**Kick-off: petrol camera helicopter**

Aerial film crews and survey firms are asking for an unmanned single-rotor helicopter that runs on pump petrol and lifts more than a hobby machine. We plan to build 40 a year.

What it must do:
- Carry a 4 kg camera, up to 130 mm wide, 120 mm long and 130 mm high. The camera fixes by a 1/4-20 screw and draws up to 1 A at 11.1 V. Its picture goes live to the ground.
- Carry a 5 kg instrument pack slung under the middle at the same time.
- Aim the camera at 50 degrees a second: round without end, and from 15 degrees up to straight down. Hold the horizon level in banks of up to 25 degrees.
- Fly for 40 minutes on one filling.
- Come down under control if the engine stops. The engine itself must stop from a switch on the aircraft and from the ground.

Limits:
- Main rotor 2.1 m across, to suit the crews' landing pads.
- With the main blades off, it goes on a van shelf 2.4 m long, 0.6 m wide and 0.7 m high.
- 17 kg without fuel or camera, so that two people can lift it out.
- Landings at 2 g, fully loaded.
- Dry weather, 0 to 40 °C.

Crews own cameras of different weights and will change them in the field with hand tools.

Parts and labour should stay under 14,000 euros. We are a small machining and sheet-metal shop with two fitters. We have no lay-up room for composites, and 40 aircraft a year won't pay for pressure moulds. Anything that a good supplier already sells, we buy.

**Design reasoning**

**What the rotor has to lift**

17 kg of aircraft, 4 kg of camera, 5 kg of pack and 2 kg of fuel make 28 kg. I size for 30 kg, or 294 N. A 2.1 m disc has 3.46 m², so the induced speed is √(294 / (2 × 1.225 × 3.46)) = 5.9 m/s, and the ideal power 1.7 kW. At a figure of merit of 0.6 that is 2.9 kW, or 20 N·m at 1,400 rpm. The tips then run at 154 m/s.

A bought 80 cc flat twin gives 6 kW at 8,700 rpm, or 6.6 N·m. Geared 6.12:1 it gives 40 N·m at the mast, of which about 4 go to the tail. The remaining 36 leave a good margin for climbing.

**Where the camera goes**

Under the mast, the camera would balance itself. But the gimbal needs about 270 mm below whatever carries it, and the frame's lower edge stands at 222 mm. The hub would rise towards the 0.7 m shelf limit, and the pack would lose its place. So the gimbal hangs from a nose beam, 445 mm ahead of the mast, with a clear view down.

The price is balance. With a 4 kg camera, one 0.31 kg steel plate under the nose tip brings the balance under the mast. Each 0.45 kg less camera needs another plate, up to ten with no camera.

**One gear stage between two plates**

A level crankshaft would need bevel gears at 8,600 rpm. I stand the engine upright behind the mast, fan on top and output downward, so one spur pair does the reduction: 17 teeth to 104, module 2, at 121 mm centres. At 36 N·m the tooth force is 36 / 0.104 = 346 N. On a 22 mm face that is about 18 MPa at the roots, so I draw a light acetal wheel against a steel pinion. Its tooth life in the engine's heat must be worked out before release.

A centrifugal clutch lets the engine idle. A roller freewheel in its bell lets both rotors run on when the engine stops, and the servos have their own battery, so the pilot can still land.

Two side frames, 80 mm apart, carry everything. Carbon plate would be lighter, but we can't lay it up, and buying it works against the cost aim. They are 2.5 mm aluminium 6061, laser-cut with large windows. Milled bearing blocks screw between them and hold the shafts.

**A head without a stabiliser bar**

A bar would damp the rotor mechanically, but adds height and linkage. The flight board's inertial sensor does that work, and three servos move the swashplate.

Each 0.4 kg blade, with its centre of mass about 0.58 m out, pulls 0.4 × 0.58 × 147² = 5 kN. A thrust bearing in each 7075 grip passes this to the 10 mm steel spindle through an M6 end screw: 5,000 / 20.1 = 250 MPa. The grip's own pull, preload and fatigue still have to go into that sum. The 10 mm blade bolt, in double shear, sees 32 MPa.

I estimate 1.1 N·m about each blade's pitch axis. At the 36 mm pitch arms that puts 61 N on the swashplate. Even if one servo took it all on its 20 mm horn, it would need 1.2 N·m of its rated 2.

**Driving a tail a metre away**

The tail shaft stands at 1,265 mm, where the discs clear each other by 45 mm in plan. Holding 36 N·m takes 36 / 1.265 = 28.5 N of thrust. The 340 mm tail rotor gives that at 6,850 rpm.

A belt down the whole boom would need a quarter twist and long, slack runs. I use a short toothed belt to an upright layshaft, then mitre gears and an 8 mm stainless torque tube with a 5 mm bore. Spans of about 330 mm put its whirling speed near 10,000 rpm. With one middle bearing instead of two it would be about 4,500 rpm, below running speed, so there are two.

The aluminium boom grows about 0.25 mm more than the tube over 40 K, so the tube has 0.3 mm of end float. The tail servo has 1.2 N·m rated, against about 0.4 estimated.

**Aiming the camera at this price**

Direct-drive gimbal motors would also take out quick shake, but they need costlier motors and drivers. I choose worm gearmotors with one spur stage each. The worms hold the camera without current.

| Axis | Needed | Rated |
|---|---|---|
| Tilt, with a 4 kg camera only 100 mm high, its centre 45 mm below the axis | 4 × 9.81 × 0.045 = 1.8 N·m, plus the cradle | 2.4 N·m |
| Roll, at 30 degrees, with the same camera | 1.8 × sin 30° = 0.9 N·m, plus the cradle and tilt motor | 3 N·m |
| Pan | about 0.5 N·m to start in 0.1 s (estimate) | 2.4 N·m |

Roll runs on an open ring between four grooved rollers, so nothing stands under the lens. Pan turns on two 6802 bearings, with a 24-way slip ring on top of its hollow shaft.

**Legs that fit the shelf**

Two bent arches and two skids of 16 mm 42CrMo4 tube are welded at a 480 mm track. The front legs stand 100 mm ahead of the balance point and the rear ones 210 mm behind it, so at 2 g each front foot takes 588 × 210 / 310 / 2 = 199 N. That acts 200 mm outside the gear bar: 40 N·m, or 145 MPa in the 2 mm wall. A 1 mm wall does for the skids, which lie on the ground.

**Making forty a year**

Most brackets are milled from 6061 plate on a carrier and turned over once. That asks for flat outlines, inside corners that a cutter can reach, and edge holes that suit a drill jig. Shafts start as ground stock where they can. Sheet parts are laser-cut and folded. Only the two HDPE tanks need a mould, and rotational moulding keeps it cheap.

Engine, blades, servos, gearmotors, bearings, mitre gears and pulleys are bought.

**Wiring and fuel**

A 7.4 V pack feeds the flight controls. An 11.1 V, 4.2 Ah pack feeds gimbal, camera and video link: 4.6 A flat out, or 55 minutes. The 6 Ah flight pack gives 9 A for 40 minutes; five stalled servos take 10, so the draw in flight must be measured. Leads follow the frames and boom in ties. A toggle switch and an opto-isolated module on radio command each earth the magneto. The tanks feed in series to the carburettor.

**Building and servicing it**

The right frame lies flat. Engine, mast and layshaft units go on with the tail belt looped over its pulleys, and the left frame closes the box. Landing gear with the pack's carrier, nose, tanks and fan shroud follow, then the finished boom with the exhaust, then head, gimbal and blades. The belt changes from below, with the pack and its carrier, the landing gear, rear gear bar, idler and lower pinion block off.

**Check against the brief**

- Payload: the rotor has the torque. The gear bars stand 100 mm ahead of the mast and 210 mm behind it, so a folded 2 mm carrier, screwed to the saddles that clamp the legs to both, holds the pack under the mast. Three 25 mm webbing straps, two across and one lengthwise, come with the aircraft (not in the model yet) and go through its slots. At 2 g the pack's 98 N puts at most 98 × 0.1 × 0.21² / 0.31² = 4.5 N·m into the carrier's flat ends. Less the two screw holes they are 57 mm wide, which makes 118 MPa, about 60% of what the sheet stands. To be tested.
- Camera: width, length, height, screw and supply met. The tray's socket stands 74 mm off the middle, behind the cradle arm, where its plug leaves room for 132 mm; at 68 mm it would leave only 120. Live picture to be tested. Hand tools change the camera: one 1/4-20 screw, and two M4 screws for the trim plates. The longer M4 screws for a stack have yet to be drawn.
- Aiming: 60 degrees a second, endless pan, 20 degrees up and 30 of roll, all met. Straight down is met only within 2 degrees of roll; beyond that the controller stops tilt at 40 degrees, short of the rollers. Missed there. The roll ring and yoke must grow until the camera clears the rollers at 25 degrees; that size is to be worked out, and hangs the camera lower.
- 40 minutes: the tanks hold about 2.3 L. At 3.2 kW and 0.6 kg/kWh that is some 50 minutes. To be tested.
- Engine-off landing and both engine stops: provided, to be tested.
- Rotor 2.1 m: met. Shelf: 2.09 m long, 0.50 wide, 0.63 high, met.
- Mass: the estimate is 19.1 kg. Missed by about 2 kg; the aluminium frames are part of the price. I see no cheap way to save 2 kg: will the buyer accept about 19 kg for two people, plus what the larger ring and yoke add? With 4 kg of camera, 5 of pack and 2 of fuel, 19.1 kg makes 30.1, just past the 30 kg I sized for, and the larger ring and yoke come on top. Each kilogram over it costs about 5% more hover power and 3% more stress in the legs, which engine and legs can bear.
- 2 g landing: the legs hold by calculation, at 145 MPa against some 415 for 42CrMo4 even when annealed. Nose beam, gimbal mounts and boom are still to be calculated; drop test to come.
- 0 to 40 °C, dry: to be tested. The satellite receiver sits close to both silencers; if it overheats there, it must move or get a heat shield.
- Cost: not costed; parts and labour must be added up against the 14,000 euros before release. Aluminium frames, worm gearmotors and bought units serve it.

Other weak spots: the freewheel's cup turns at 8,570 rpm, perhaps above its limit, which its maker must confirm; if he can't, one rated for that speed must replace it. An open fan inlet would let in a hand, so the shroud lid keeps rings and spokes across it, with gaps of 6.4 mm and a 30 mm hole for the starter's socket. They leave 75% of the inlet open, and cooling must be tested with them. A finger can still reach the blades through the middle hole. The hole needs a cap, and the gaps must shrink to the 4 mm that ISO 13857 allows with blades 3.5 mm below. The larger roll ring and yoke aren't in the model below yet. They hold up its release, as do the inlet's cap and gaps, the acetal wheel's tooth life, the freewheel's speed limit, the costing and the buyer's answer on mass. The gimbal rollers and belt idler have no seals, and the rollers' sleeves may need fitting by hand; sealed ones, and a length tolerance for the sleeves, must be specified.

design.py (build123d, millimetres) builds the pieces and their assembly, and ends with product, the parts list, where each made piece names the folder of its shop programs. Its other words: bodies: what moves as one, the first standing still; joins: how the copies of a body hold; joints: a tree, each at 0 in the pose drawn; loops: pins that close a linkage; couples: gears, screws, belts and cables; cables: drawn only; order: each copy with the way it comes from, and how far; show: about six seconds of the product at work; yearly: how many are made in a year; spec: the ratings, loads, sizes and flows of such a product; drives: what moves each axis; tools: tool points with their payload; balances: it walks, flies, swims or balances. Part 1 of 5:

FILE: design.py
"""Petrol camera helicopter: 2.1 m flybarless rotor, 80 cc twin, three-axis nose gimbal.

Sizes are in the aircraft's own axes: x points aft, y to its right, and the mast stands on x = y = 0. PARKED turns it into the product's frame.
"""
import math
from functools import cache

from build123d import *


# Landing gear
LEG_TUBE, ARCH_WALL, SKID_WALL = 16, 2, 1
LEG_X, TRACK = (-100, 210), 480
ARCH_Z, ARCH_BEND = 214, 100
SKID_Z, SKID_BEND, SKID_OVERHANG = LEG_TUBE / 2, 47, 121
NOTCH_BACK = 3  # a notched tube ends this far short of the other tube's axis
SADDLE_Y, SADDLE_BOLT, SADDLE_HALF, SADDLE_H = 28, 14, 19, 13
CARRY_HALF, CARRY_H, CARRY_RIM_X, STRAP_SLOT = 37, 16, (-76, 186), (28, 4)  # the pack's carrier; its rims stand between the saddles
GEAR_BAR_SCREW_Z = 14

# Frame
FRAME_Y, PLATE = 40, 2.5
FRAME_OUT = FRAME_Y + PLATE
BLOCK_SCREW = 7  # the frame screws of a block stand this far to each side of its middle
STRUT_FOOT = (269, 252)
SPACERS = [STRUT_FOOT, (-140, 275), (-140, 385)]
SWITCHES = [(236, 298), (236, 324)]
SHEET, SHEET_BEND = 2, 2
NOSE_X, NOSE_Z, NOSE_H = (-656, -70), 447, 33
NOSE_SCREW_X, NOSE_SCREW_Z = (-180, -130, -80), 465
HOOP_X, HOOP_W, HOOP_T, HOOP_LEG = (-645, -461), 12, 1.5, 28
# With the 4 kg camera, one trim weight under the nose tip balances the aircraft under its mast; one more is stacked on for each 0.45 kg less, ten with no camera.
TRIM, TRIM_X, TRIM_BOLT = (50, 80, 10), -631, 15

# Fuel tanks
TANK_X, TANK_Y, TANK_Z = -58, 81, 290
TANK_SIZE, TANK_ROUND, TANK_WALL = (152, 66, 134), 8, 3
TANK_BOSS, TANK_BOSS_H = (124, 44), 8
STOPPER_X, STOPPER_D = 36, 16
CRADLE_SCREW_X, CRADLE_SCREW_Z = 62, 14
CUSHION, CUSHION_LIP = 3, 3  # rubber edging takes up the moulded tank's 1 % of scatter and its swelling
VENT, VENT_D = (-139, 330), 6

# Engine and reduction
ENGINE_X, ENGINE_Z, CASE_H, CASE_HALF = 121, 340, 90, 35
CYLINDER_Z = ENGINE_Z + CASE_H / 2
ENGINE_PLATE, ENGINE_PLATE_HALF, ENGINE_PLATE_SCREW = 10, 45, 14
ENGINE_BOLTS = [(x, y) for x in (-24, 24) for y in (-22, 22)]
SHROUD_BOLTS = [(x, y) for x in (-33, 33) for y in (-33, 33)]
SHROUD_Z, SHROUD_H, SHROUD_WALL, SHROUD_INLET, SHROUD_LID_T = ENGINE_Z + CASE_H + ENGINE_PLATE, 37, 2, 80, 1.5
GUARD_RINGS, GUARD_BAR, GUARD_SPOKE = (32.7, 24.3, 16), 2, 3  # across the inlet, from the outside in; the starter's socket goes through the middle
VOLUTE_X, MOUTH_X, MOUTH_Y = 64, 32.5, (46, 107)  # inside the shroud: its half length, and the mouth over each cylinder
SHROUD_LID_BOLTS = [(x, y) for x in (-31, 31) for y in (-105.5, 105.5)]
BAFFLE_T, BAFFLE_DROP, BAFFLE_EAR, BAFFLE_SCREW_X, BAFFLE_SCREW_Z = 1, 35, 16, 28, (6, 20)
CRANK_D, KEY, KEY_TOP = 12, 4, 7.8  # DIN 6885 key 4 x 4
CLUTCH_Z, CLUTCH_D, CLUTCH_H, CLUTCH_HUB, CLUTCH_RECESS = 315, 58, 14, 22, 11
CLUTCH_GAP = 0.15  # at rest; a pilot bearing in the clutch centres it on the pinion shaft, and the shoes close the gap at about 4800 rpm
SHOE_ARC = 140  # from a shoe's neck forward to its tip
FAN_Z, FAN_D, FAN_H, FAN_HUB, FAN_BLADES = 445, 120, 30, 10, 12  # 54 m/s at the tips: about 0.06 m3/s through the fins
CARB_X, CARB_Z, CARB_BOLT, CARB_BORE = 62, 368, 20, 19
MAIN_MODULE, PINION_TEETH, MAIN_TEETH, MAIN_BACKLASH = 2, 17, 104, 0.3  # 36 N m is 346 N on the teeth, and 18 MPa at the acetal wheel's roots
MAIN_GEAR_Z, MAIN_GEAR_W, MAIN_GEAR_WEB, MAIN_GEAR_RIM, HUB_BOLT_R, HUB_SPIGOT = 261, 22, 8, 94, 18, 24
BELT_PITCH, BELT_BACK, PITCH_LINE = 5, 1.7, 0.57  # HTD 5M
TAKE_OFF_TEETH, LAY_TEETH = 20, 25
IDLER_AT, IDLER_D, IDLER_TRAVEL, IDLER_BLOCK_T = (172, -17.8), 28, 8, 8  # the idler slides across the slack run to tension the tail belt
GROOVE_D, GROOVE_SINK = 3.2, 0.6
TAIL_BELT_Z, TAIL_BELT_W = 241.5, 9
PINION_BLOCK_Z, PINION_BLOCK_T = (223, 285), 11  # the faces that take the bearings
BELL_Z = PINION_BLOCK_Z[1] + 2
LAY_X, LAY_BLOCK_Z, LAY_BLOCK_T = 230, (259, 394), 10
MITRE_MODULE, MITRE_TEETH, MITRE_FACE, MITRE_MOUNT, MITRE_SET, MITRE_WAY = 1.25, 20, 6, 23, 19.5, 28
GEAR_CASE_R, GEAR_CASE_BORE, GEAR_CASE_END, GEAR_CASE_SPIGOT = 18.5, 30, 27.5, 2
GEAR_CASE_BOLTS = [(22, y) for y in (-13, 13)]
SHAFT_D, FLAT, FLAT_L, LAY_SET_Z = 8, 0.4, 6, 11.5

# Mast and head
MAST_D, MAST_Z, MAST_PIN_Z = 15, (236, 595), 243
MAST_BLOCK_Z, MAST_BLOCK_T = (274, 466), 12
HUB_Z, HUB_HALF, HUB_STEM, HUB_BOLT_Z = 608, 28, 12, -25
DAMPER, DAMPER_SQUEEZE = (9.8, 18, 14), 0.3  # free bore, diameter and fitted length
DAMPER_X = HUB_HALF - 1  # where its collar presses on it
END_FLOAT = 0.1  # a grip's retaining washer seats on the shaft's end, this far beyond its bearings
THRUST_RELIEF = 0.5  # a grip's outer seat is this much deeper than its radial bearing, so that the thrust bearing alone takes the blade's pull
ROTOR_R, ROTOR_AZIMUTH, BLADE_PITCH = 1050, -55, 5
CHORD, ROOT_W, ROOT_T, BLADE_BOLT, PITCH_AXIS = 80, 36, 18, 10, 0.28  # the last is a share of the chord
FORK_PLAY, BOLT_PLAY = 0.2, 0.03
GRIP_D, GRIP_FLAT, GRIP_X, BLADE_BOLT_X = 36, 17, (30, 122), 108
GRIP_SHOULDER_X, GRIP_BEARING_X, GRIP_FORK_X, GRIP_BORE = 60, 70, 84, 26.4
ARM_SCREW_X, PITCH_ARM = (41, 53), 36
SWASH_Z, SWASH_R, SWASH_TOP_R, SWASH_TOP_Z = 506, 38, 29.5, 11.5
SWASH_ANGLES = (-60, 60, 180)
DRIVER_PIVOT, DRIVER_BALL_X = (17, -45), 29
GUIDE_X, GUIDE_SCREW_Z = 48, (452, 462)
LINK_L, LEVER_T = 24, 5

# Servos and ball links
SERVO_HOLES = [(x, y) for x in (-14, 34) for y in (-5, 5)]  # standard servo, 48 x 10
SERVO_FLANGE, HORN_R, HORN_Z = 2.5, 20, 14
BALL_D, BALL_HALF, ROD_END, ROD_END_THREAD = 8, 4.5, 19, 10
HORN_BALL = HORN_Z - BALL_HALF
SWASH_SERVO_Z, THROTTLE_SERVO_Z = 425, 302
SIDE_SERVO_X, FRONT_SERVO_X = SWASH_R / 2 + HORN_R, -SWASH_R - HORN_R

# Boom, exhaust and tail
BOOM_D, BOOM_WALL, BOOM_Z, TAIL_X = 32, 1, 418, 1265
BOOM_X = (LAY_X + MITRE_MOUNT + 1, TAIL_X - MITRE_MOUNT - 1)
BOOM_SEAT = BOOM_D + 0.1  # the gear case has no slit, so it is bored 0.1 over each batch of anodised tube
BOOM_BED_X, BOOM_BOLT, BOOM_BED_H, BOOM_BED_SCREW_Z = (270, 318), 21, 20, -12
BOOM_CAP_H, CAP_BOLT = 20, 14
TUBE_WALL, TUBE_X = 1.5, (LAY_X + 9, TAIL_X - 9)
CARRIER_X, CARRIER_L, CARRIER_SCREW = (585, 915), 20, 16
TUBE_FLOAT = 0.3  # end float of the torque tube, as the warm aluminium boom grows more than it does
CLOSE_M3 = 3.1  # the screws that clock the boom and hold its bearing carriers
PIPE_Y, PIPE_D, HEADER_D, PIPE_WALL = 65, 45, 22, 1
HEADER_END, CONE_X, PIPE_X, STINGER_END = 262, 242, (320, 600), 667
SLEEVE_X, SLEEVE_L, SLEEVE_D, SLEEVE_GRIP, NECK_D = 210, 60, 31, 0.08, 25
EXHAUST_BOLT, FLANGE_T, GASKET_T, HANGER_X, HANGER_T, BAND_D = 18, 4, 1, 490, 10, 49
STRUT_D, STRUT_TOP, STRUT_EYE = 10, (925, 391), 16
STRUT_L = math.dist(STRUT_FOOT, STRUT_TOP)
RADIO_X, RADIO_DROP, RADIO_CLAMP, RADIO_BOLT = 1006, 36, 37, 23
COMPASS_X, CLAMP_T, CLAMP_R, PINCH_R = 734, 7, 19.5, 22
CASE_HALF_W, CASE_R, CASE_FRONT, CASE_BORE = 25.5, 23, -48, 33
CHEEK_Y, CHEEK_T = MITRE_MOUNT + 1, 6  # from the face of its spigot
CASE_SCREWS = [(x, z) for x in (-44, -34) for z in (-18.5, 18.5)]
CASE_REAR_SCREW, CASE_PINCH = (19.5, 0), (-39, -20)
FIN_T = 2
TAIL_Y, TAIL_R, TAIL_AZIMUTH, TAIL_PITCH = 81, 170, 15, 5
TAIL_CHORD, TAIL_ROOT_W, TAIL_ROOT_T, TAIL_BOLT = 44, 16, 6, 4  # at 6850 rpm the rated torque asks for a lift coefficient of 0.73
TAIL_GRIP_D, TAIL_GRIP_FLAT, TAIL_GRIP_X, TAIL_BOLT_X, TAIL_ARM = 18, 8.5, (8, 50), 43, 15
TAIL_SHOULDER_X, TAIL_BEARING_X = 16, 21
SLIDER_PIN_Z = TAIL_ARM * math.sin(math.radians(TAIL_PITCH)) + LINK_L
RING_Y, RING_BALL, SLIDER_NOSE = 40.5, 20, 11  # the slider is half as long again as its ball stands off the axis, so it doesn't cock
CRANK_ARMS, CRANK_DROP = (25, 40), 28
TAIL_SERVO_X, TAIL_SERVO_DROP = 1160, 30

# Gimbal
GIMBAL_X, GIMBAL_Z = -445, 284
YOKE_R, YOKE_GAP, YOKE_BLOCK_H, YOKE_BLOCK_SCREW = 158, 26, 12, 22
YOKE_FOOT = (145, -56)
GEAR_MODULE, SMALL_TEETH, WHEEL_TEETH, RING_TEETH, GEAR_W = 1, 18, 60, 240, 6
BACKLASH, FINE_BACKLASH = 0.1, 0.04  # the fine one on the gimbal's pinions and its pan and tilt gears
GEAR_CENTRES, ROLL_CENTRES = GEAR_MODULE * (SMALL_TEETH + WHEEL_TEETH) / 2, GEAR_MODULE * (SMALL_TEETH + RING_TEETH) / 2
RING_IN, RING_OUT, RING_SIDE, RING_FOOT, RING_SECTOR, ROLLER_R, ROLLER_PLAY = 100, 117.5, 93, 66, 34.5, 8, 0.05
ROLLERS = [(RING_OUT + ROLLER_R + ROLLER_PLAY, 20), (RING_IN - ROLLER_R - ROLLER_PLAY, 62)]  # radius, angle above level
ROLLER_AXLE = 4  # fitted bolts in reamed holes
MOTOR_HOLES = [(x, y) for x in (-9, 24) for y in (-9, 9)]  # worm gearmotor, 33 x 18
PAN_Z, PAN_H, PAN_HALF, MOUNT_X, MOUNT_Z, SHELF = 450, 20, 23, 60, 460, 3
RAIL_W, RAIL_H, PAN_KEY, PAN_KEY_Z, HOME_R = 6.5, 16, (3, 10), 36, 19
PAN_FLANGE_BOLT, STAY_X, STAY_BOLT, STAY_RISE = 14, 79, 11, 33.5
TILT_X, TILT_BOLT_Y, TILT_BOLT_Z, TILT_WEB_Y, TILT_MOTOR_DIP = 11, 104, 9, 98, 45
ARM_Y, ARM_T, TRAY_DROP, TRAY_T, TRAY_BOLT, TILT_GEAR_BOLT_R = 75, 7, 95, 3, 22, 14
CAMERA_SOCKET, CAMERA_SENSOR = (36, -74), (0, -60)  # on the tray; the socket's plug stays clear of a camera 130 wide

# Electrics
BOX_X, BOX_SIZE, BOX_WALL, BOX_BOSS_H = 294, (104, 68, 28), 2, 7
BOX_MOUNT = 8  # rubber bobbins keep the engine's vibration from the inertial sensor
BOX_Z = BOOM_Z + BOOM_CAP_H + BOX_MOUNT
LID_BOLTS = [(x, y) for x in (-47, 47) for y in (-29, 29)]
GROMMET_Z, GROMMET_HOLE, NOTCH_W = 15, 11, 12
IGNITION_CUT, IGNITION_CUT_SIZE = (235, 362), (28, 20, 10)  # inside the right frame
HOSE_HOLE, LAMP, LIGHT_PIPE = (CARB_X + 6, CARB_Z), (-11, 13.5), (3, 19)
FLIGHT_PLUGS = {"left servo": (-31, -11), "front servo": (-31, 0), "right servo": (-31, 11), "receiver": (-18, -11), "gimbal": (-18, 0), "throttle": (-18, 11),
                "supply": (16.5, -10), "engine": (-7, -22), "ignition cut": (4, -22), "tail servo": (31, 12), "satellite": (30, 4), "compass": (30, -4), "link": (17, 22)}
GIMBAL_PLUGS = {"supply": (31, 0), "flight": (-29, 9.5), "link": (-29, -4.5), "pan": (14, -21), "roll": (14, 21), "tilt": (-10, 21),
                "sensor": (30, 9.5), "camera": (30, -9.5), "home": (30, -15.5)}
BOARD_T, FLIGHT_BOARD, GIMBAL_BOARD = 1.6, (80, 56), (76, 56)
FLIGHT_HOLES = [(x, y) for x in (-35, 35) for y in (-23, 23)]
GIMBAL_HOLES = [(x, y) for x in (-33, 33) for y in (-23, 23)]
GIMBAL_BOARD_X, STANDOFF_H, RECEIVER_X = -592, 8, -520
PACKS = {"Gimbal battery": (-254, (135, 43, 30)), "Flight battery": (-130, (105, 43, 38))}
TIE_W, TIE_T, LOOM_TIE = 3.6, 1, (7.6, 21.5)
FRAME_TIE_X, FRAME_TIE_Z, NOSE_TIE_X, NOSE_TIE_Z, BOOM_TIE_X = (-40, 22), 461, (-525, -365, -295), 470.5, (680, 775, 840)
SWITCH_TIE_X, SWITCH_TIE_Z, LID_TIES = 222, (311, 342), [(x, s * 73) for x in (-20, 20) for s in (-1, 1)]
BOOM_LEADS = [(-16.2, 6, 2), (16.2, 6, 2), (17.6, -2, 3)]  # beside and above the boom's axis, and diameter
STRAP_W, STRAP_T, PAD = 16, 1.5, (104, 42, 2)

# Standard parts
PITCH = {3: 0.5, 4: 0.7, 5: 0.8, 6: 1.0, 8: 1.25}
CLEAR = {3: 3.4, 4: 4.5, 5: 5.5, 6: 6.6}
CAP_HEAD = {3: 5.5, 4: 7, 5: 8.5, 6: 10, 8: 13}
BUTTON_HEAD = {3: (5.7, 1.65), 4: (7.6, 2.2), 5: (9.5, 2.75), 6: (10.5, 3.3)}
NYLOC = {3: (5.5, 2.4, 4), 4: (7, 3.2, 5), 5: (8, 4.7, 6.2), 8: (13, 6.8, 9.2)}
BEARINGS = {"6000": (10, 26, 8), "6002": (15, 32, 9), "6001": (12, 28, 8), "688": (8, 16, 5), "6900": (10, 22, 6), "6800": (10, 19, 5), "6802": (15, 24, 5),
            "6806": (30, 42, 7), "625": (5, 16, 5), "686": (6, 13, 5), "6801": (12, 21, 5)}
THRUSTS = {"51100": (10, 24, 9), "F6-12M": (6, 12, 4.5)}
WASHERS = {3: (3.2, 7, 0.5), 4: (4.3, 9, 0.8), 5: (5.3, 10, 1), 10: (10.5, 20, 2)}
SHOULDER_SCREWS = {4: (3, 7, 7, 3), 10: (8, 13, 16, 7)}  # thread and its length, diameter and height of the head
PRESS = 0.01  # interference of a ball bearing in its seat, M7
SEATS = {kind: (round(outside - PRESS, 2), width) for kind, (_, outside, width) in BEARINGS.items()}
BOND = 0.03  # play for retaining compound, where a bearing is pulled both ways and has one shoulder
SEATS.update({kind: (round(BEARINGS[kind][1] + BOND, 2), BEARINGS[kind][2]) for kind in ("6806", "6800")})
DOWEL_HOLE = {3: 2.97, 5: 4.97}
SWASH_SEAT, PIVOT_SEAT = 25.98, 10.98  # spherical bearings 15 x 26 and 3 x 11
LEAD = 0.3  # lead-in of a seat
EDGE_BREAK = 0.3  # on the cut edges of the large plates
SLIT, EAR = 3, 7.5  # a clamp's slit, and half the width over its two ears

X, Y, Z = Vector(1, 0, 0), Vector(0, 1, 0), Vector(0, 0, 1)
SIDES = (-1, 1)
STANDING = (Align.CENTER, Align.CENTER, Align.MIN)
CORNER = (Align.MIN, Align.MIN, Align.MIN)
CUT = Mode.SUBTRACT


# ---------------------------------------------------------------- features

def polar(r, degrees):
    return r * math.cos(math.radians(degrees)), r * math.sin(math.radians(degrees))


def outline(corners, plane=Plane.XY):
    """A closed sketch through corners (x, y), rounded where a corner is (x, y, radius)."""
    with BuildSketch(plane) as sketch:
        Polygon(*[c[:2] for c in corners], align=None)
        for x, y, radius in (c for c in corners if len(c) > 2):
            fillet(sketch.vertices().sort_by_distance((x, y, 0))[0], radius)
    return sketch.sketch


def round_inside(plan, radius):
    """Rounds the sharp inside corners of the sketch in hand, as the cutter leaves them."""
    face = plan.sketch_local.face()
    solid_around = lambda v: sum(face.is_inside(Vector(v) + Vector(polar(0.2, a))) for a in range(5, 360, 10))
    fillet([v for v in plan.vertices() if solid_around(v) > 20], radius)


def both_ends(half):
    """The corners of an outline that is the same after half a turn."""
    return half + [(-c[0], -c[1], *c[2:]) for c in half]


def mirrored(half):
    """The corners of an outline that is symmetric about its second axis."""
    return half + [(-c[0], *c[1:]) for c in reversed(half) if c[0]]


def section(profile):
    """The half section (radius, z) of a turned piece."""
    return outline(profile, Plane.XZ)


def block(x, y, z, mode=Mode.ADD):
    """A box between the limits x, y and z."""
    with Locations((min(x), min(y), min(z))):
        Box(*(abs(b - a) for a, b in (x, y, z)), align=CORNER, mode=mode)


def post(points, way, d, length, mode=Mode.ADD):
    with Locations(*[Plane(p, z_dir=way) for p in points]):
        Cylinder(d / 2, length, align=STANDING, mode=mode)


def drill(points, way, d, depth):
    post(points, way, d, depth, CUT)


def tap(points, way, d, depth):
    """Blind threads, drilled three pitches deeper."""
    drill(points, way, d, depth)
    drill(points, way, d - PITCH[d], depth + 3 * PITCH[d])


def seat(point, way, d, depth):
    """A fitting bore with its lead-in."""
    drill([point], way, d, depth)
    with Locations(Plane(point, z_dir=way)):
        Cone(d / 2 + LEAD, d / 2, LEAD, align=STANDING, mode=CUT)


def keyway(length):
    block((0, KEY_TOP), (-KEY / 2, KEY / 2), (0, length), CUT)


def flats(levels):
    """For set screws, on the +y side of a shaft of the tail drive."""
    for z in levels:
        block((-SHAFT_D / 2, SHAFT_D / 2), (SHAFT_D / 2 - FLAT, SHAFT_D / 2), (z - FLAT_L / 2, z + FLAT_L / 2), CUT)


def frame_taps(spots):
    """M4 threads in both ends of a block that stands between the frames, at spots (x, z)."""
    for s in SIDES:
        tap([(x, s * FRAME_Y, z) for x, z in spots], -s * Y, 4, 9)


def flank(module, teeth, radius, backlash):
    """Half the angle of an involute tooth gap at a radius, in degrees."""
    base = module * teeth / 2 * math.cos(math.radians(20))
    roll = lambda a: math.tan(a) - a
    return math.degrees((math.pi / 2 + backlash / module) / teeth - roll(math.radians(20)) + roll(math.acos(min(base / radius, 1))))


def tooth_gap(module, teeth, backlash=BACKLASH):
    """One tooth gap about the x axis."""
    r = module * teeth / 2
    root, tip = r - 1.25 * module, r + 1.2 * module
    low = max(root, r * math.cos(math.radians(20)))
    with BuildSketch() as gap:
        with BuildLine():
            for s in SIDES:
                points = [polar(k, s * flank(module, teeth, k, backlash)) for k in (low, (low + tip) / 2, tip)]
                ThreePointArc(*points)
                if low > root:
                    Line(polar(root, s * flank(module, teeth, low, backlash)), points[0])
            for k in (root, tip):
                Line(*[polar(k, s * flank(module, teeth, k, backlash)) for s in SIDES])
        make_face()
    return gap.sketch


def tooth_gaps(teeth, first=0, count=None, module=GEAR_MODULE, backlash=FINE_BACKLASH):
    """The gaps of a spur gear; a tooth stands on the x axis."""
    count, pitch = count or teeth, 360 / teeth
    with BuildSketch() as gaps:
        with PolarLocations(0, count, (first + 0.5) * pitch, count * pitch):
            add(tooth_gap(module, teeth, backlash))
    return gaps.sketch


def pulley_r(teeth):
    return teeth * BELT_PITCH / (2 * math.pi) - PITCH_LINE


def belt_grooves(teeth):
    with BuildSketch() as grooves:
        with PolarLocations(pulley_r(teeth) - GROOVE_SINK, teeth):
            Circle(GROOVE_D / 2)
    return grooves.sketch


def turned(profile):
    with BuildPart() as piece:
        revolve(section(profile), Axis.Z)
    return piece.part


def tube(d, bore, length):
    with BuildPart() as piece:
        with BuildSketch():
            Circle(d / 2)
            Circle(bore / 2, mode=CUT)
        extrude(amount=length)
    return piece.part


def bush_profile(d, bore, length, edge=LEAD):
    """A sleeve with broken edges."""
    r, i = d / 2, bore / 2
    return [(i, 0), (r - edge, 0), (r, edge), (r, length - edge), (r - edge, length), (i, length)]


# ---------------------------------------------------------------- landing gear

def bent_tube(path, wall):
    with BuildPart() as piece:
        with BuildSketch(Plane(path @ 0, z_dir=path % 0)):
            Circle(LEG_TUBE / 2)
            Circle(LEG_TUBE / 2 - wall, mode=CUT)
        sweep(path=path)
    return piece.part


LEG_HALF = (LEG_X[1] - LEG_X[0]) / 2


def make_skid():
    end, top = LEG_HALF + SKID_OVERHANG, 2 * SKID_BEND
    with BuildLine(Plane.XZ) as path:
        Line((-LEG_HALF - NOTCH_BACK, top), (-end, top))
        ThreePointArc((-end, top), (-end - SKID_BEND, SKID_BEND), (-end, 0))
        Line((-end, 0), (end, 0))
        ThreePointArc((end, 0), (end + SKID_BEND, SKID_BEND), (end, top))
        Line((end, top), (LEG_HALF + NOTCH_BACK, top))
    with BuildPart() as skid:
        add(bent_tube(path.wire(), SKID_WALL))
        drill([(s * LEG_HALF, 0, top + LEG_TUBE) for s in SIDES], -Z, LEG_TUBE, 2 * LEG_TUBE)
    return skid.part


def make_leg_arch():
    half, top = TRACK / 2, ARCH_Z - SKID_Z
    with BuildLine(Plane.YZ) as path:
        FilletPolyline((-half, NOTCH_BACK), (-half, top), (half, top), (half, NOTCH_BACK), radius=ARCH_BEND)
    with BuildPart() as arch:
        add(bent_tube(path.wire(), ARCH_WALL))
        drill([(-LEG_TUBE, s * half, 0) for s in SIDES], X, LEG_TUBE, 2 * LEG_TUBE)
    return arch.part


def make_gear_bar():
    with BuildPart() as bar:
        extrude(outline(mirrored([(SADDLE_HALF, 0.5), (SADDLE_HALF, 19)]), Plane.XZ), FRAME_Y, both=True)
        drill([(0, -FRAME_Y, 0)], Y, LEG_TUBE, 2 * FRAME_Y)
        for s in SIDES:
            extrude(outline([(s * 10, -19, 4), (s * 25, -19), (s * 25, 19), (s * 10, 19, 4)]), 19, dir=Z, mode=CUT)
        tap([(a * SADDLE_BOLT, b * SADDLE_Y, 0.5) for a in SIDES for b in SIDES], Z, 4, 10)
        frame_taps([(s * BLOCK_SCREW, GEAR_BAR_SCREW_Z) for s in SIDES])
    return bar.part


def make_saddle():
    with BuildPart() as saddle:
        extrude(outline(mirrored([(SADDLE_HALF, -0.5), (SADDLE_HALF, -7.5), (8.5, -7.5, 3.5), (5.5, -SADDLE_H)])), 6, both=True)
        drill([(0, 0, 6)], -Z, LEG_TUBE, 12)
        drill([(s * SADDLE_BOLT, -7.5, 0) for s in SIDES], Y, CLEAR[4], 7)
        drill([(0, -SADDLE_H, 0)], Y, 4, SADDLE_H)  # for the pack's carrier
    return saddle.part


def make_pack_carrier():
    """Spans both gear bars under their saddles; x = 0 is the mast. The pack's straps go through its slots, two across and one lengthwise."""
    half, inner, flat = CARRY_HALF, CARRY_HALF - SHEET, CARRY_HALF - SHEET - SHEET_BEND
    with BuildPart() as carrier:
        extrude(outline(mirrored([(0, 0), (half, 0, SHEET + SHEET_BEND), (half, CARRY_H), (inner, CARRY_H), (inner, SHEET, SHEET_BEND), (0, SHEET)]), Plane.YZ.offset(CARRY_RIM_X[0])),
                CARRY_RIM_X[1] - CARRY_RIM_X[0], dir=X)
        block((LEG_X[0] - SADDLE_HALF, LEG_X[1] + SADDLE_HALF), (-flat, flat), (0, SHEET))
        with BuildSketch():
            with Locations(*[(a * 45, b * 24) for a in SIDES for b in SIDES]):
                RectangleRounded(*STRAP_SLOT, 1)
            with Locations(*[(s * 70, 0) for s in SIDES]):
                RectangleRounded(*STRAP_SLOT[::-1], 1)
        extrude(amount=SHEET, mode=CUT)
        drill([(x, s * SADDLE_Y, 0) for x in LEG_X for s in SIDES], Z, CLEAR[4], SHEET)
    return carrier.part


# ---------------------------------------------------------------- frame

def pair(x, z, half=BLOCK_SCREW):
    return [(x - half, z), (x + half, z)]


IDLER_BLOCK_Z, GEAR_CASE_Z = PINION_BLOCK_Z[0] + PINION_BLOCK_T - IDLER_BLOCK_T, LAY_BLOCK_Z[1] - GEAR_CASE_SPIGOT
BLOCK_SPOTS = [*pair(0, MAST_BLOCK_Z[0] + MAST_BLOCK_T / 2), *pair(0, MAST_BLOCK_Z[1] - MAST_BLOCK_T / 2),
               *pair(LAY_X, LAY_BLOCK_Z[0] + LAY_BLOCK_T / 2), *pair(LAY_X, GEAR_CASE_Z - LAY_BLOCK_T / 2), *pair(IDLER_AT[0], IDLER_BLOCK_Z + IDLER_BLOCK_T / 2, 5),
               *pair(ENGINE_X, PINION_BLOCK_Z[0] + PINION_BLOCK_T / 2), *pair(ENGINE_X, PINION_BLOCK_Z[1] - PINION_BLOCK_T / 2),
               *pair(ENGINE_X, ENGINE_Z - ENGINE_PLATE / 2, ENGINE_PLATE_SCREW), *pair(ENGINE_X, ENGINE_Z + CASE_H + ENGINE_PLATE / 2, ENGINE_PLATE_SCREW),
               *[p for x in LEG_X for p in pair(x, ARCH_Z + GEAR_BAR_SCREW_Z)], *[p for x in BOOM_BED_X for p in pair(x, BOOM_Z + BOOM_BED_SCREW_Z)],
               *[(GUIDE_X, z) for z in GUIDE_SCREW_Z], *SPACERS[1:]]
CRADLE_Z = (TANK_Z - CUSHION - SHEET, TANK_Z + TANK_SIZE[2] + CUSHION)
CRADLE_SPOTS = [p for z in CRADLE_Z for p in pair(TANK_X, z + CRADLE_SCREW_Z, CRADLE_SCREW_X)]
FRAME_SERVOS = [(SIDE_SERVO_X, SWASH_SERVO_Z, -1), (CARB_X, THROTTLE_SERVO_Z, 1)]  # output axis, and the way that the case points
CLINCH_HOLE = 5.4


def servo_spots(x, z, way):
    return [(x + b, z + way * a) for a, b in SERVO_HOLES]


def make_side_frame():
    """Drawn flat: its y is the aircraft's z."""
    edge = [(-122, 222.5, 6), (262, 222.5, 10), (277, 238, 10), (277, 305, 20), (252, 345, 20), (252, 374, 15), (276, 396, 15), (332, 396, 5), (332, 420, 8),
            (250, 424, 30), (180, 440, 30), (54, 440, 1), (54, 468, 4), (-58, 468, 10), (-70, 480, 8), (-192, 480, 6), (-192, 452, 10), (-150, 405, 25), (-150, 258, 20)]
    windows = [[(-105, 246, 5), (103, 246, 5), (103, 274.5, 5), (-105, 274.5, 5)],  # main gear
               [(ENGINE_X + a * 38, CYLINDER_Z + b * 37, 4) for a, b in ((-1, -1), (1, -1), (1, 1), (-1, 1))],  # cylinder
               [(88, 293, 8), (154, 293, 8), (154, 324, 8), (88, 324, 8)],
               [(172, 278, 10), (216, 278, 10), (216, 372, 10), (196, 412, 8), (172, 418, 8)],
               [(140, 243, 6), (208, 243, 6), (208, 265, 6), (140, 265, 6)],
               [(-128, 322, 10), (-76, 322, 10), (-76, 428, 10), (-128, 428, 10)],
               [(-62, 322, 8), (14, 322, 8), (14, 428, 8), (-42, 428, 8), (-42, 378, 8), (-62, 372, 8)],
               [(-104, 286, 6), (-22, 286, 6), (-22, 308, 6), (-104, 308, 6)]]
    with BuildPart() as plate:
        with BuildSketch():
            add(outline(edge))
            for window in windows:
                add(outline(window), mode=CUT)
            for x, z, way in FRAME_SERVOS:  # standard servo opening, 40 x 20
                with Locations((x, z + way * 10)):
                    RectangleRounded(20.6, 40.6, 0.5, mode=CUT)
            servos = [p for s in [*FRAME_SERVOS, (FRONT_SERVO_X, SWASH_SERVO_Z, -1)] for p in servo_spots(*s)]
            for d, spots in ((CLEAR[4], [*BLOCK_SPOTS, STRUT_FOOT, *[(x, NOSE_SCREW_Z) for x in NOSE_SCREW_X]]), (CLEAR[3], servos), (CLINCH_HOLE, CRADLE_SPOTS), (6.1, SWITCHES), (8, [(CARB_X - HORN_R, CARB_Z)]), (GROMMET_HOLE, [HOSE_HOLE]),
                             (5, [(x, FRAME_TIE_Z - TIE_T / 2) for x in FRAME_TIE_X] + [(SWITCH_TIE_X + TIE_T / 2, z) for z in SWITCH_TIE_Z]), (VENT_D, [VENT])):
                with Locations(*spots):
                    Circle(d / 2, mode=CUT)
        extrude(amount=PLATE)
    return plate.part


SPACER = [(0, 0), (4.5, 0), (5, 0.5), (5, 2 * FRAME_Y - 0.5), (4.5, 2 * FRAME_Y), (0, 2 * FRAME_Y)]


def make_frame_spacer():
    with BuildPart() as spacer:
        revolve(section(SPACER), Axis.Z)
        tap([(0, 0, 0)], Z, 4, 10)
        tap([(0, 0, 2 * FRAME_Y)], -Z, 4, 10)
    return spacer.part


STANDOFF_HOLE = 4.2
NOSE_SIDE_HOLES = [(CLINCH_HOLE, [(x, NOSE_SCREW_Z) for x in NOSE_SCREW_X] + [(x, MOUNT_Z) for x in HOOP_X]), (CLEAR[4], pair(GIMBAL_X, MOUNT_Z, MOUNT_X)),
                   (12, [(x, NOSE_SCREW_Z) for x in (-605, -565, -335, *NOSE_TIE_X)])]


def nose_floor_openings():
    with BuildSketch() as openings:
        with Locations((GIMBAL_X, 0)):  # narrower than the pan housing's rails, which land on the floor if a rubber mount tears
            RectangleRounded(54, 54, 4)
            RectangleRounded(113, 36, 4, align=(Align.MIN, Align.CENTER))
        with Locations(*pair(TRIM_X, 0, TRIM_BOLT)):
            Circle(CLINCH_HOLE / 2)
        for x, (length, width, _) in PACKS.values():
            with Locations(*pair(x, 0, length / 2 + 1.5)):
                RectangleRounded(3, STRAP_W + 4, 1)
            with Locations(*[(x, s * (width / 2 + 1.5)) for s in SIDES]):
                RectangleRounded(STRAP_W + 4, 3, 1)
        with Locations(*[(GIMBAL_BOARD_X + x, y) for x, y in GIMBAL_HOLES]):
            Circle(STANDOFF_HOLE / 2)
    return openings.sketch


def make_nose_beam():
    inner = FRAME_Y - SHEET
    with BuildPart() as beam:
        extrude(outline(mirrored([(0, 0), (FRAME_Y, 0, SHEET + SHEET_BEND), (FRAME_Y, NOSE_H), (inner, NOSE_H), (inner, SHEET, SHEET_BEND), (0, SHEET)]), Plane.YZ.offset(NOSE_X[0])),
                NOSE_X[1] - NOSE_X[0], dir=X)
        extrude(nose_floor_openings(), SHEET, mode=CUT)
        for d, spots in NOSE_SIDE_HOLES:
            drill([(x, -FRAME_Y, z - NOSE_Z) for x, z in spots], Y, d, 2 * FRAME_Y)
    return beam.part


def make_nose_hoop():
    """Guards the gimbal's board and slip ring; z = 0 is its screws' line."""
    with BuildPart() as hoop:
        with BuildSketch(Plane.YZ):
            for r, mode in ((FRAME_Y + HOOP_T, Mode.ADD), (FRAME_Y, CUT)):
                with Locations((0, HOOP_LEG)):
                    Circle(r, mode=mode)
            with Locations((0, HOOP_LEG)):
                Rectangle(100, 50, align=(Align.CENTER, Align.MAX), mode=CUT)
            with Locations(*[(s * (FRAME_Y + HOOP_T / 2), HOOP_LEG) for s in SIDES]):
                Rectangle(HOOP_T, HOOP_LEG + HOOP_W / 2, align=(Align.CENTER, Align.MAX))
        extrude(amount=HOOP_W / 2, both=True)
        drill([(0, -50, 0)], Y, CLEAR[4], 100)
    return hoop.part


def make_trim_weight():
    with BuildPart() as weight:
        Box(*TRIM, align=STANDING)
        drill([(s * TRIM_BOLT, 0, 0) for s in SIDES], Z, CLEAR[4], TRIM[2])
    return weight.part


def tank_body(inset=0):
    length, width, height = TANK_SIZE
    with BuildPart() as body:
        with Locations((0, 0, height / 2)):
            Box(length - 2 * inset, width - 2 * inset, height - 2 * inset)
            fillet(body.edges(), TANK_ROUND - inset)
    with BuildPart() as boss:
        with Locations((0, 0, height / 2)):
            Box(TANK_BOSS[0] - 2 * inset, TANK_BOSS[1] - 2 * inset, height + 2 * (TANK_BOSS_H - inset))
            fillet(boss.edges(), 6 - inset)
    with BuildPart() as tank:
        add([body.part, boss.part])
        if inset:
            fillet([e for z in (inset, height - inset) for f in tank.faces().filter_by(Plane.XY) if abs(f.center().Z - z) < 0.01 for e in f.inner_wires()[0].edges()], inset - 0.1)
    return tank.part


def make_fuel_tank():
    with BuildPart() as tank:
        add(tank_body())
        add(tank_body(TANK_WALL), mode=CUT)
        drill([(STOPPER_X, 0, TANK_SIZE[2] + TANK_BOSS_H)], -Z, STOPPER_D, 2 * TANK_WALL)
    return tank.part


CRADLE_TAB, CRADLE_H, CRADLE_RELIEF = 14, 20, 5
CRADLE_REACH = TANK_Y - FRAME_OUT


def round_boss(margin):
    with BuildSketch() as plan:
        RectangleRounded(TANK_BOSS[0] + 2 * margin, TANK_BOSS[1] + 2 * margin, 6 + margin)
    return plan.sketch


def cradle_floor():
    """The flat part of a tank cradle; y = 0 lies on the frame."""
    half, tab, start = CRADLE_SCREW_X + CRADLE_TAB, CRADLE_SCREW_X - CRADLE_TAB, SHEET + SHEET_BEND
    with BuildSketch() as floor:
        add(outline(mirrored([(tab, start + CRADLE_RELIEF / 2, 1), (tab, start), (half, start), (half, CRADLE_REACH + TANK_SIZE[1] / 2 + 1, 10)])))
        with Locations((0, CRADLE_REACH)):
            add(round_boss(CUSHION), mode=CUT)
    return floor.sketch


def make_tank_cradle():
    start = SHEET + SHEET_BEND
    with BuildPart() as cradle:
        extrude(cradle_floor(), SHEET, dir=Z)
        for s in SIDES:
            extrude(outline([(start + 1, 0), (start + 1, SHEET), (SHEET, SHEET, SHEET_BEND), (SHEET, CRADLE_H), (0, CRADLE_H), (0, 0, start)], Plane.YZ.offset(s * CRADLE_SCREW_X)),
                    CRADLE_TAB, both=True)
        drill([(s * CRADLE_SCREW_X, 0, CRADLE_SCREW_Z) for s in SIDES], Y, CLEAR[4], SHEET)
    return cradle.part


# ---------------------------------------------------------------- engine mounting, clutch and reduction

def bearing_block(kind, thickness):
    """Stands between the frames; the bearing goes in at z = 0."""
    outside = BEARINGS[kind][1]
    with BuildPart() as piece:
        with BuildSketch() as plan:
            RectangleRounded(24, 2 * FRAME_Y, 1)
            if outside > 16:
                Circle(outside / 2 + 5)
                fillet([v for v in plan.vertices() if abs(v.Y) < 20 and abs(abs(v.X) - 12) < 0.01], 6)
        extrude(amount=thickness)
        drill([(0, 0, 0)], Z, outside - 3, thickness)
        seat((0, 0, 0), Z, *SEATS[kind])
        frame_taps(pair(0, thickness / 2))
    return piece.part


def make_mast_block():
    return bearing_block("6002", MAST_BLOCK_T)


def make_pinion_block():
    return bearing_block("6001", PINION_BLOCK_T)


def make_layshaft_block():
    return bearing_block("688", LAY_BLOCK_T)


def gear_case_plan():
    with BuildSketch() as plan:
        Circle(GEAR_CASE_R)
        add(outline([(0, -GEAR_CASE_R), (GEAR_CASE_END, -GEAR_CASE_R, 1), (GEAR_CASE_END, GEAR_CASE_R, 1), (0, GEAR_CASE_R)]))
    return plan.sketch


def make_gear_case_foot():
    """The layshaft's upper block; its bearing goes in at z = 0, the top of the spigot that centres the gear case."""
    depth = GEAR_CASE_SPIGOT + LAY_BLOCK_T
    with BuildPart() as foot:
        with BuildSketch(Plane.XY.offset(GEAR_CASE_SPIGOT)) as plan:
            RectangleRounded(24, 2 * FRAME_Y, 1)
            add(gear_case_plan())
            round_inside(plan, 5.5)
        extrude(amount=LAY_BLOCK_T)
        post([(0, 0, 0)], Z, GEAR_CASE_BORE - BOND, GEAR_CASE_SPIGOT)
        drill([(0, 0, 0)], Z, 13, depth)
        seat((0, 0, 0), Z, *SEATS["688"])
        drill([(x, y, 0) for x, y in GEAR_CASE_BOLTS], Z, CLEAR[3], depth)
        frame_taps(pair(0, depth - LAY_BLOCK_T / 2))
    return foot.part


def make_gear_case():
    """Shuts the front mitre gears in their grease; the origin is their apex. The boom stops on its shoulder, which sets the mesh."""
    foot = GEAR_CASE_Z - BOOM_Z
    with BuildPart() as case:
        extrude(gear_case_plan().moved(Location((0, 0, foot))), GEAR_CASE_R - foot, dir=Z)
        seat((0, 0, foot), Z, GEAR_CASE_BORE, GEAR_CASE_BORE / 2 - foot)
        drill([(GEAR_CASE_END, 0, 0)], -X, MITRE_WAY, GEAR_CASE_END)
        seat((GEAR_CASE_END, 0, 0), -X, BOOM_SEAT, LAY_X + GEAR_CASE_END - BOOM_X[0])
        tap([(x, y, foot) for x, y in GEAR_CASE_BOLTS], Z, 3, 8)
    return case.part


def make_idler_block():
    with BuildPart() as piece:
        with BuildSketch():
            RectangleRounded(18, 2 * FRAME_Y, 1)
            with Locations((0, IDLER_AT[1])):
                SlotCenterToCenter(IDLER_TRAVEL, CLEAR[5], rotation=90, mode=CUT)
        extrude(amount=IDLER_BLOCK_T)
        frame_taps(pair(0, IDLER_BLOCK_T / 2, 5))
    return piece.part


def make_engine_plate():
    """z = 0 lies on the crankcase."""
    with BuildPart() as plate:
        with BuildSketch():
            RectangleRounded(2 * ENGINE_PLATE_HALF, 2 * FRAME_Y, 4)
            with Locations(*[(s * 31, 0) for s in SIDES]):
                RectangleRounded(16, 26, 4, mode=CUT)
        extrude(amount=ENGINE_PLATE)
        seat((0, 0, 0), Z, 34, ENGINE_PLATE)
        drill([(x, y, ENGINE_PLATE) for x, y in ENGINE_BOLTS], -Z, CLEAR[5], ENGINE_PLATE)
        drill([(x, y, ENGINE_PLATE) for x, y in ENGINE_BOLTS], -Z, 10, 5)
        drill([(x, y, ENGINE_PLATE) for x, y in SHROUD_BOLTS], -Z, 3, ENGINE_PLATE)
        frame_taps(pair(0, ENGINE_PLATE / 2, ENGINE_PLATE_SCREW))
    return plate.part


PILOT_R, PILOT_W = SEATS["6801"][0] / 2, SEATS["6801"][1]
CLUTCH = [(6, CLUTCH_RECESS), (9.5, CLUTCH_RECESS), (9.5, PILOT_W), (PILOT_R, PILOT_W), (PILOT_R, LEAD), (10.8, 0), (CLUTCH_D / 2 - 0.5, 0), (CLUTCH_D / 2, 0.5), (CLUTCH_D / 2, CLUTCH_H - 0.5), (CLUTCH_D / 2 - 0.5, CLUTCH_H),
          (12, CLUTCH_H), (12, CLUTCH_HUB), (6.3, CLUTCH_HUB), (6, CLUTCH_HUB - 0.3)]


def make_clutch():
    """Two shoes on thin necks swing out against the liner. It turns anticlockwise about z with their tips leading, so that friction presses them on."""
    with BuildPart() as clutch:
        revolve(section(CLUTCH), Axis.Z)
        with BuildSketch():
            for a in (0, 180):
                SlotArc(CenterArc((0, 0), 20, a - SHOE_ARC, SHOE_ARC), 5)
                with Locations(polar(26, a)):
                    SlotCenterToCenter(12, 5)
                with Locations(polar(21.5, a - SHOE_ARC)):
                    Circle(4)
        extrude(amount=CLUTCH_H, mode=CUT)
        keyway(CLUTCH_HUB)
    return clutch.part


FREEWHEEL = (12, 18, 26)
LINER = bush_profile(61.9, CLUTCH_D + 2 * CLUTCH_GAP, 16)
BELL = [(9.3, 0), (13.5, 0), (14, 0.5), (14, 19), (17, 22), (32.5, 22), (33.5, 23), (33.5, 42), (31, 42), (31, 26), (9.3, 26), (8.99, 25.7), (8.99, 0.3)]
BELL_VENTS = [polar(23, 60 * k) for k in range(6)]


def make_clutch_liner():
    return turned(LINER)


def make_clutch_bell():
    with BuildPart() as bell:
        revolve(section(BELL), Axis.Z)
        drill([(x, y, 22) for x, y in BELL_VENTS], Z, 8, 4)
    return bell.part


PINION_SHOULDER = PINION_BLOCK_Z[1] - PINION_BLOCK_Z[0]
KEY_Z, KEY_L, CIRCLIP_Z = 31, 36, PINION_SHOULDER + 2 + FREEWHEEL[2] + 0.1  # the groove takes a circlip DIN 471, 12 x 1
PINION_TOP = CLUTCH_Z + PILOT_W - PINION_BLOCK_Z[0]
PINION_SHAFT = [(0, 0.3), (5.5, 0.3), (6, 0.8), (6, PINION_SHOULDER), (8.4, PINION_SHOULDER), (8.4, PINION_SHOULDER + 2), (6, PINION_SHOULDER + 2), (6, CIRCLIP_Z),
                (5.75, CIRCLIP_Z), (5.75, CIRCLIP_Z + 1.1), (6, CIRCLIP_Z + 1.1), (6, PINION_TOP - 0.5), (5.5, PINION_TOP), (0, PINION_TOP)]


def make_pinion_shaft():
    with BuildPart() as shaft:
        revolve(section(PINION_SHAFT), Axis.Z)
        tap([(0, 0, 0.3)], Z, 6, 12)
        with BuildSketch(Plane.YZ.offset(3.5)):
            with Locations((0, KEY_Z)):
                SlotOverall(KEY_L, KEY, rotation=90)
        extrude(amount=KEY, mode=CUT)
    return shaft.part


HUB_BOLTS = [polar(HUB_BOLT_R, 60 * k) for k in range(6)]
MAIN_GEAR_R, DRIVE_PINION_R = (MAIN_MODULE * (n / 2 + 1) for n in (MAIN_TEETH, PINION_TEETH))
DRIVE_PINION_Z = TAIL_BELT_Z + TAIL_BELT_W / 2 + 2
DRIVE_PINION_W, DRIVE_PINION_L = MAIN_GEAR_W + 3, PINION_BLOCK_Z[1] - BEARINGS["6001"][2] - DRIVE_PINION_Z
DRIVE_PINION = [(6.3, 0), (DRIVE_PINION_R, 0), (DRIVE_PINION_R, DRIVE_PINION_W), (11, DRIVE_PINION_W), (11, DRIVE_PINION_L - 1), (8.5, DRIVE_PINION_L - 1), (8.5, DRIVE_PINION_L),
                (6.3, DRIVE_PINION_L), (6, DRIVE_PINION_L - 0.3), (6, 0.3)]


def make_drive_pinion():
    with BuildPart() as gear:
        revolve(section(DRIVE_PINION), Axis.Z)
        extrude(tooth_gaps(PINION_TEETH, module=MAIN_MODULE, backlash=BACKLASH), DRIVE_PINION_W, mode=CUT)
        keyway(DRIVE_PINION_L)
    return gear.part


def main_gear_blank():
    with BuildPart() as gear:
        Cylinder(MAIN_GEAR_R, MAIN_GEAR_W)
        for s in SIDES:
            drill([(0, 0, s * MAIN_GEAR_WEB / 2)], s * Z, 2 * MAIN_GEAR_RIM, MAIN_GEAR_W)
        with BuildSketch() as windows:
            Circle(MAIN_GEAR_RIM - 7)
            Circle(34, mode=CUT)
            with PolarLocations(60, 6):
                Rectangle(70, 17, mode=CUT)
            fillet(windows.vertices(), 8)
        extrude(amount=MAIN_GEAR_W, both=True, mode=CUT)
        seat((0, 0, -MAIN_GEAR_WEB / 2), Z, HUB_SPIGOT, MAIN_GEAR_WEB)
        drill([(x, y, -MAIN_GEAR_WEB / 2) for x, y in HUB_BOLTS], Z, CLEAR[4], MAIN_GEAR_WEB)
    return gear.part


def make_main_gear():
    with BuildPart() as gear:
        add(main_gear_blank())
        extrude(tooth_gaps(MAIN_TEETH, module=MAIN_MODULE, backlash=MAIN_BACKLASH), MAIN_GEAR_W, both=True, mode=CUT)
    return gear.part


HUB_FLANGE_Z, HUB_TOP = MAIN_GEAR_Z - MAIN_GEAR_WEB / 2 - MAST_Z[0], MAST_BLOCK_Z[0] - MAST_Z[0]
GEAR_HUB = [(7.8, 0), (12.5, 0), (13, 0.5), (13, HUB_FLANGE_Z - 7), (23.5, HUB_FLANGE_Z - 7), (24, HUB_FLANGE_Z - 6.5), (24, HUB_FLANGE_Z), (HUB_SPIGOT / 2 - 0.01, HUB_FLANGE_Z),
              (HUB_SPIGOT / 2 - 0.01, HUB_TOP - 4), (10, HUB_TOP - 2), (10, HUB_TOP), (7.8, HUB_TOP), (7.5, HUB_TOP - 0.3), (7.5, 0.3)]


def make_gear_hub():
    with BuildPart() as hub:
        revolve(section(GEAR_HUB), Axis.Z)
        drill([(x, y, HUB_FLANGE_Z) for x, y in HUB_BOLTS], -Z, 4, 7)
        drill([(0, -13, MAST_PIN_Z - MAST_Z[0])], Y, DOWEL_HOLE[5], 26)
    return hub.part


def make_mast():
    with BuildPart() as mast:
        Cylinder(MAST_D / 2, MAST_Z[1] - MAST_Z[0], align=STANDING)
        drill([(0, -MAST_D / 2, MAST_PIN_Z - MAST_Z[0])], Y, 5, MAST_D)
        drill([(-MAST_D / 2, 0, HUB_Z + HUB_BOLT_Z - MAST_Z[0])], X, 5.1, MAST_D)
    return mast.part


COLLAR = [(7.8, 0), (10, 0), (10, 1), (13.5, 1), (14, 1.5), (14, 9.5), (13.5, 10), (7.8, 10), (7.5, 9.7), (7.5, 0.3)]


def make_mast_collar():
    with BuildPart() as collar:
        revolve(section(COLLAR), Axis.Z)
        drill([(-14, 0, 5.5)], X, 4, 28)
    return collar.part


LAY_FOOT = TAIL_BELT_Z - TAIL_BELT_W / 2 - 2

LAY_L, LAY_FLATS = BOOM_Z - 9 - LAY_FOOT, [z - LAY_FOOT for z in (TAIL_BELT_Z + LAY_SET_Z, BOOM_Z - MITRE_SET)]


def make_layshaft():
    with BuildPart() as shaft:
        Cylinder(SHAFT_D / 2, LAY_L, align=STANDING)
        flats(LAY_FLATS)
    return shaft.part


def make_fan():
    """The hexagon on its hub takes the starter's 19 mm socket, through the shroud's inlet."""
    with BuildPart() as fan:
        Cylinder(FAN_D / 2, 3, align=STANDING)
        with BuildSketch():
            RegularPolygon(19 / 2, 6, major_radius=False)
        extrude(amount=FAN_HUB)
        with BuildSketch():
            with PolarLocations(FAN_D / 2 - 11, FAN_BLADES):
                SlotOverall(22, 3.2, rotation=-25)
        extrude(amount=FAN_H)
        seat((0, 0, 0), Z, CRANK_D, FAN_HUB)
        keyway(FAN_HUB)
    return fan.part


def volutes(wall=0):
    """The shroud from above, inside or over its wall: two volutes, each widening from its tongue to the mouth over a cylinder."""
    x, y, half = MOUTH_X + wall, MOUTH_Y[1] + wall, VOLUTE_X + wall
    corner = 3 if wall else 14  # the corners stay solid for the screws
    return outline(both_ends([(x, -53 - wall / 2, 7.5 - wall), (half, -28 - wall / 2, 40 + wall), (half, 45 + wall / 3, 30 + wall), (x, 86 + wall / 3, 12 - wall), (x, y, corner), (-x, y, corner)]))


def make_fan_shroud():
    """z = 0 lies on the upper engine plate."""
    with BuildPart() as shroud:
        extrude(volutes(SHROUD_WALL), SHROUD_H, dir=Z)
        extrude(volutes().moved(Location((0, 0, SHROUD_WALL))), SHROUD_H, dir=Z, mode=CUT)
        with BuildSketch():
            with Locations(*[(0, s * sum(MOUTH_Y) / 2) for s in SIDES]):
                RectangleRounded(2 * MOUTH_X - 2, MOUTH_Y[1] - MOUTH_Y[0] - 2, 13)
        extrude(amount=SHROUD_WALL, mode=CUT)
        drill([(0, 0, 0)], Z, 24, SHROUD_WALL)
        drill([(x, y, 0) for x, y in SHROUD_BOLTS], Z, CLEAR[3], SHROUD_WALL)
        tap([(x, y, SHROUD_H) for x, y in SHROUD_LID_BOLTS], -Z, 3, 8)
        for s in SIDES:
            drill([(k * BAFFLE_SCREW_X, s * (MOUTH_Y[1] + SHROUD_WALL), z) for k in SIDES for z in BAFFLE_SCREW_Z], -s * Y, 3, 9)
    return shroud.part


def make_shroud_lid():
    with BuildPart() as lid:
        with BuildSketch():
            add(volutes(SHROUD_WALL))
            Circle(SHROUD_INLET / 2, mode=CUT)
            for r in GUARD_RINGS:
                Circle(r + GUARD_BAR / 2)
                Circle(r - GUARD_BAR / 2, mode=CUT)
            with PolarLocations((SHROUD_INLET / 2 + GUARD_RINGS[-1]) / 2, 6):
                Rectangle(SHROUD_INLET / 2 - GUARD_RINGS[-1] + 1, GUARD_SPOKE)
            for d, spots in ((CLEAR[3], SHROUD_LID_BOLTS), (5, [(x, y + s * (LOOM_TIE[1] + TIE_T) / 2) for x, y in LID_TIES for s in SIDES])):
                with Locations(*spots):
                    Circle(d / 2, mode=CUT)
        extrude(amount=SHROUD_LID_T)
    return lid.part


BAFFLE_Y, BAFFLE_HALF = MOUTH_Y[1] + SHROUD_WALL + BAFFLE_T, MOUTH_X + SHROUD_WALL + BAFFLE_T + 0.3
BAFFLE_TOP, BAFFLE_DEPTH = SHROUD_Z - CYLINDER_Z - 0.5, BAFFLE_Y - MOUTH_Y[0]
BAFFLE_SCREWS = [p for z in BAFFLE_SCREW_Z for p in pair(0, SHROUD_Z + z - CYLINDER_Z, BAFFLE_SCREW_X)]
BAFFLE_HEAD = BAFFLE_SCREWS[-1][1] + 5  # two ears run up beside the shroud to here, and stiffen it
BAFFLE_PORT = (26, BAFFLE_Y - PIPE_Y - 16)  # the aft wall is cut away below and inboard of this, for the exhaust port


def baffle_end_wall():
    """The flat part of a baffle, about the cylinder's axis; the slot passes the spark plug's cap."""
    flat = BAFFLE_HALF - 2 * BAFFLE_T
    with BuildSketch() as wall:
        add(outline(mirrored([(flat, -BAFFLE_DROP), (flat, BAFFLE_HEAD)])))
        with Locations((0, -BAFFLE_DROP)):
            SlotCenterToCenter(2 * BAFFLE_DROP, 21, rotation=90, mode=CUT)
        with Locations(*BAFFLE_SCREWS):
            Circle(CLEAR[3] / 2, mode=CUT)
    return wall.sketch


def make_right_baffle():
    """Wraps a cylinder, so that the air passes between its fins. y is up, and z runs inboard from the outer face."""
    half, t = BAFFLE_HALF, BAFFLE_T
    with BuildPart() as baffle:
        extrude(baffle_end_wall(), t, dir=Z)
        for s in SIDES:
            wall = [(half - 3 * t, 0), (half, 0, 2 * t), (half, BAFFLE_DEPTH), (half - t, BAFFLE_DEPTH), (half - t, t, t), (half - 3 * t, t)]
            extrude(outline([(s * c[0], *c[1:]) for c in wall], Plane.XZ.offset(BAFFLE_DROP)), BAFFLE_DROP + BAFFLE_HEAD, dir=Y)
        block((-half, half), (BAFFLE_TOP, BAFFLE_HEAD), (BAFFLE_EAR, BAFFLE_DEPTH), CUT)
        block((0, half), (-BAFFLE_DROP, BAFFLE_PORT[0]), (BAFFLE_PORT[1], BAFFLE_DEPTH), CUT)
    return baffle.part


def make_left_baffle():
    with BuildPart() as baffle:
        add(make_right_baffle())
        mirror(about=Plane.YZ, mode=Mode.REPLACE)
    return baffle.part


# ---------------------------------------------------------------- exhaust

def make_exhaust_flange(thickness=FLANGE_T):
    with BuildPart() as flange:
        extrude(outline([(-15, 0, 14), (-5, -EXHAUST_BOLT - 7, 5), (5, -EXHAUST_BOLT - 7, 5), (15, 0, 14), (5, EXHAUST_BOLT + 7, 5), (-5, EXHAUST_BOLT + 7, 5)]), thickness, dir=Z)
        drill([(0, 0, 0)], Z, HEADER_D - 2 * PIPE_WALL, thickness)
        drill([(0, s * EXHAUST_BOLT, 0) for s in SIDES], Z, CLEAR[5], thickness)
    return flange.part


HEADER_X = ENGINE_X + CASE_HALF + GASKET_T + FLANGE_T


def make_header():
    return tube(HEADER_D, HEADER_D - 2 * PIPE_WALL, HEADER_END - HEADER_X)


CONE_L, CAP_L = PIPE_X[0] - CONE_X, STINGER_END - PIPE_X[1]
SOCKET_R = HEADER_D / 2 + 0.1  # the header slides 20 into the cone's neck, so the gas doesn't reach the coupler
CONE = [(SOCKET_R + 0.4, 0), (NECK_D / 2 - 0.3, 0), (NECK_D / 2, 0.3), (NECK_D / 2, 32), (PIPE_D / 2, CONE_L - 4), (PIPE_D / 2, CONE_L), (PIPE_D / 2 - 1.5, CONE_L), (PIPE_D / 2 - 1.5, CONE_L - 4),
        (SOCKET_R, 32), (SOCKET_R, 0.4)]
CAP = [(6, CAP_L), (6, 14), (PIPE_D / 2 - 1.5, 4), (PIPE_D / 2 - 1.5, 0), (PIPE_D / 2, 0), (PIPE_D / 2, 5.5), (7.5, 15.5), (7.5, CAP_L)]


def make_silencer_cone():
    return turned(CONE)


def make_silencer_tube():
    return tube(PIPE_D, PIPE_D - 2 * PIPE_WALL, PIPE_X[1] - PIPE_X[0])


def make_silencer_cap():
    return turned(CAP)


PIPE_DROP, PIPE_PINCH = BOOM_Z - CYLINDER_Z, PIPE_Y + BAND_D / 2 + 5.5


def make_pipe_hanger():
    """Drawn flat about the boom's axis, with y up."""
    with BuildPart() as hanger:
        with BuildSketch() as plan:
            add(outline(mirrored([(28, -0.5), (50, -16), (44, -28), (28, -BOOM_BED_H, 8)])))
            with Locations(*[(s * PIPE_Y, -PIPE_DROP) for s in SIDES]):
                Circle(BAND_D / 2 + 2.5)
            with Locations(*[(s * (PIPE_PINCH - 3), -PIPE_DROP) for s in SIDES]):
                RectangleRounded(14, 2 * EAR, 1.5)
            round_inside(plan, 1.5)
            with Locations(*[(s * PIPE_Y, -PIPE_DROP) for s in SIDES]):
                Circle(BAND_D / 2, mode=CUT)
            with Locations(*[(s * PIPE_PINCH, -PIPE_DROP) for s in SIDES]):
                Rectangle(20, SLIT, mode=CUT)
            Circle(BOOM_D / 2, mode=CUT)
        extrude(amount=HANGER_T / 2, both=True)
        drill([(s * BOOM_BOLT, -BOOM_BED_H, 0) for s in SIDES], Y, CLEAR[4], BOOM_BED_H)
        for s in SIDES:
            pinch((s * PIPE_PINCH, -PIPE_DROP, 0), -Y)
    return hanger.part
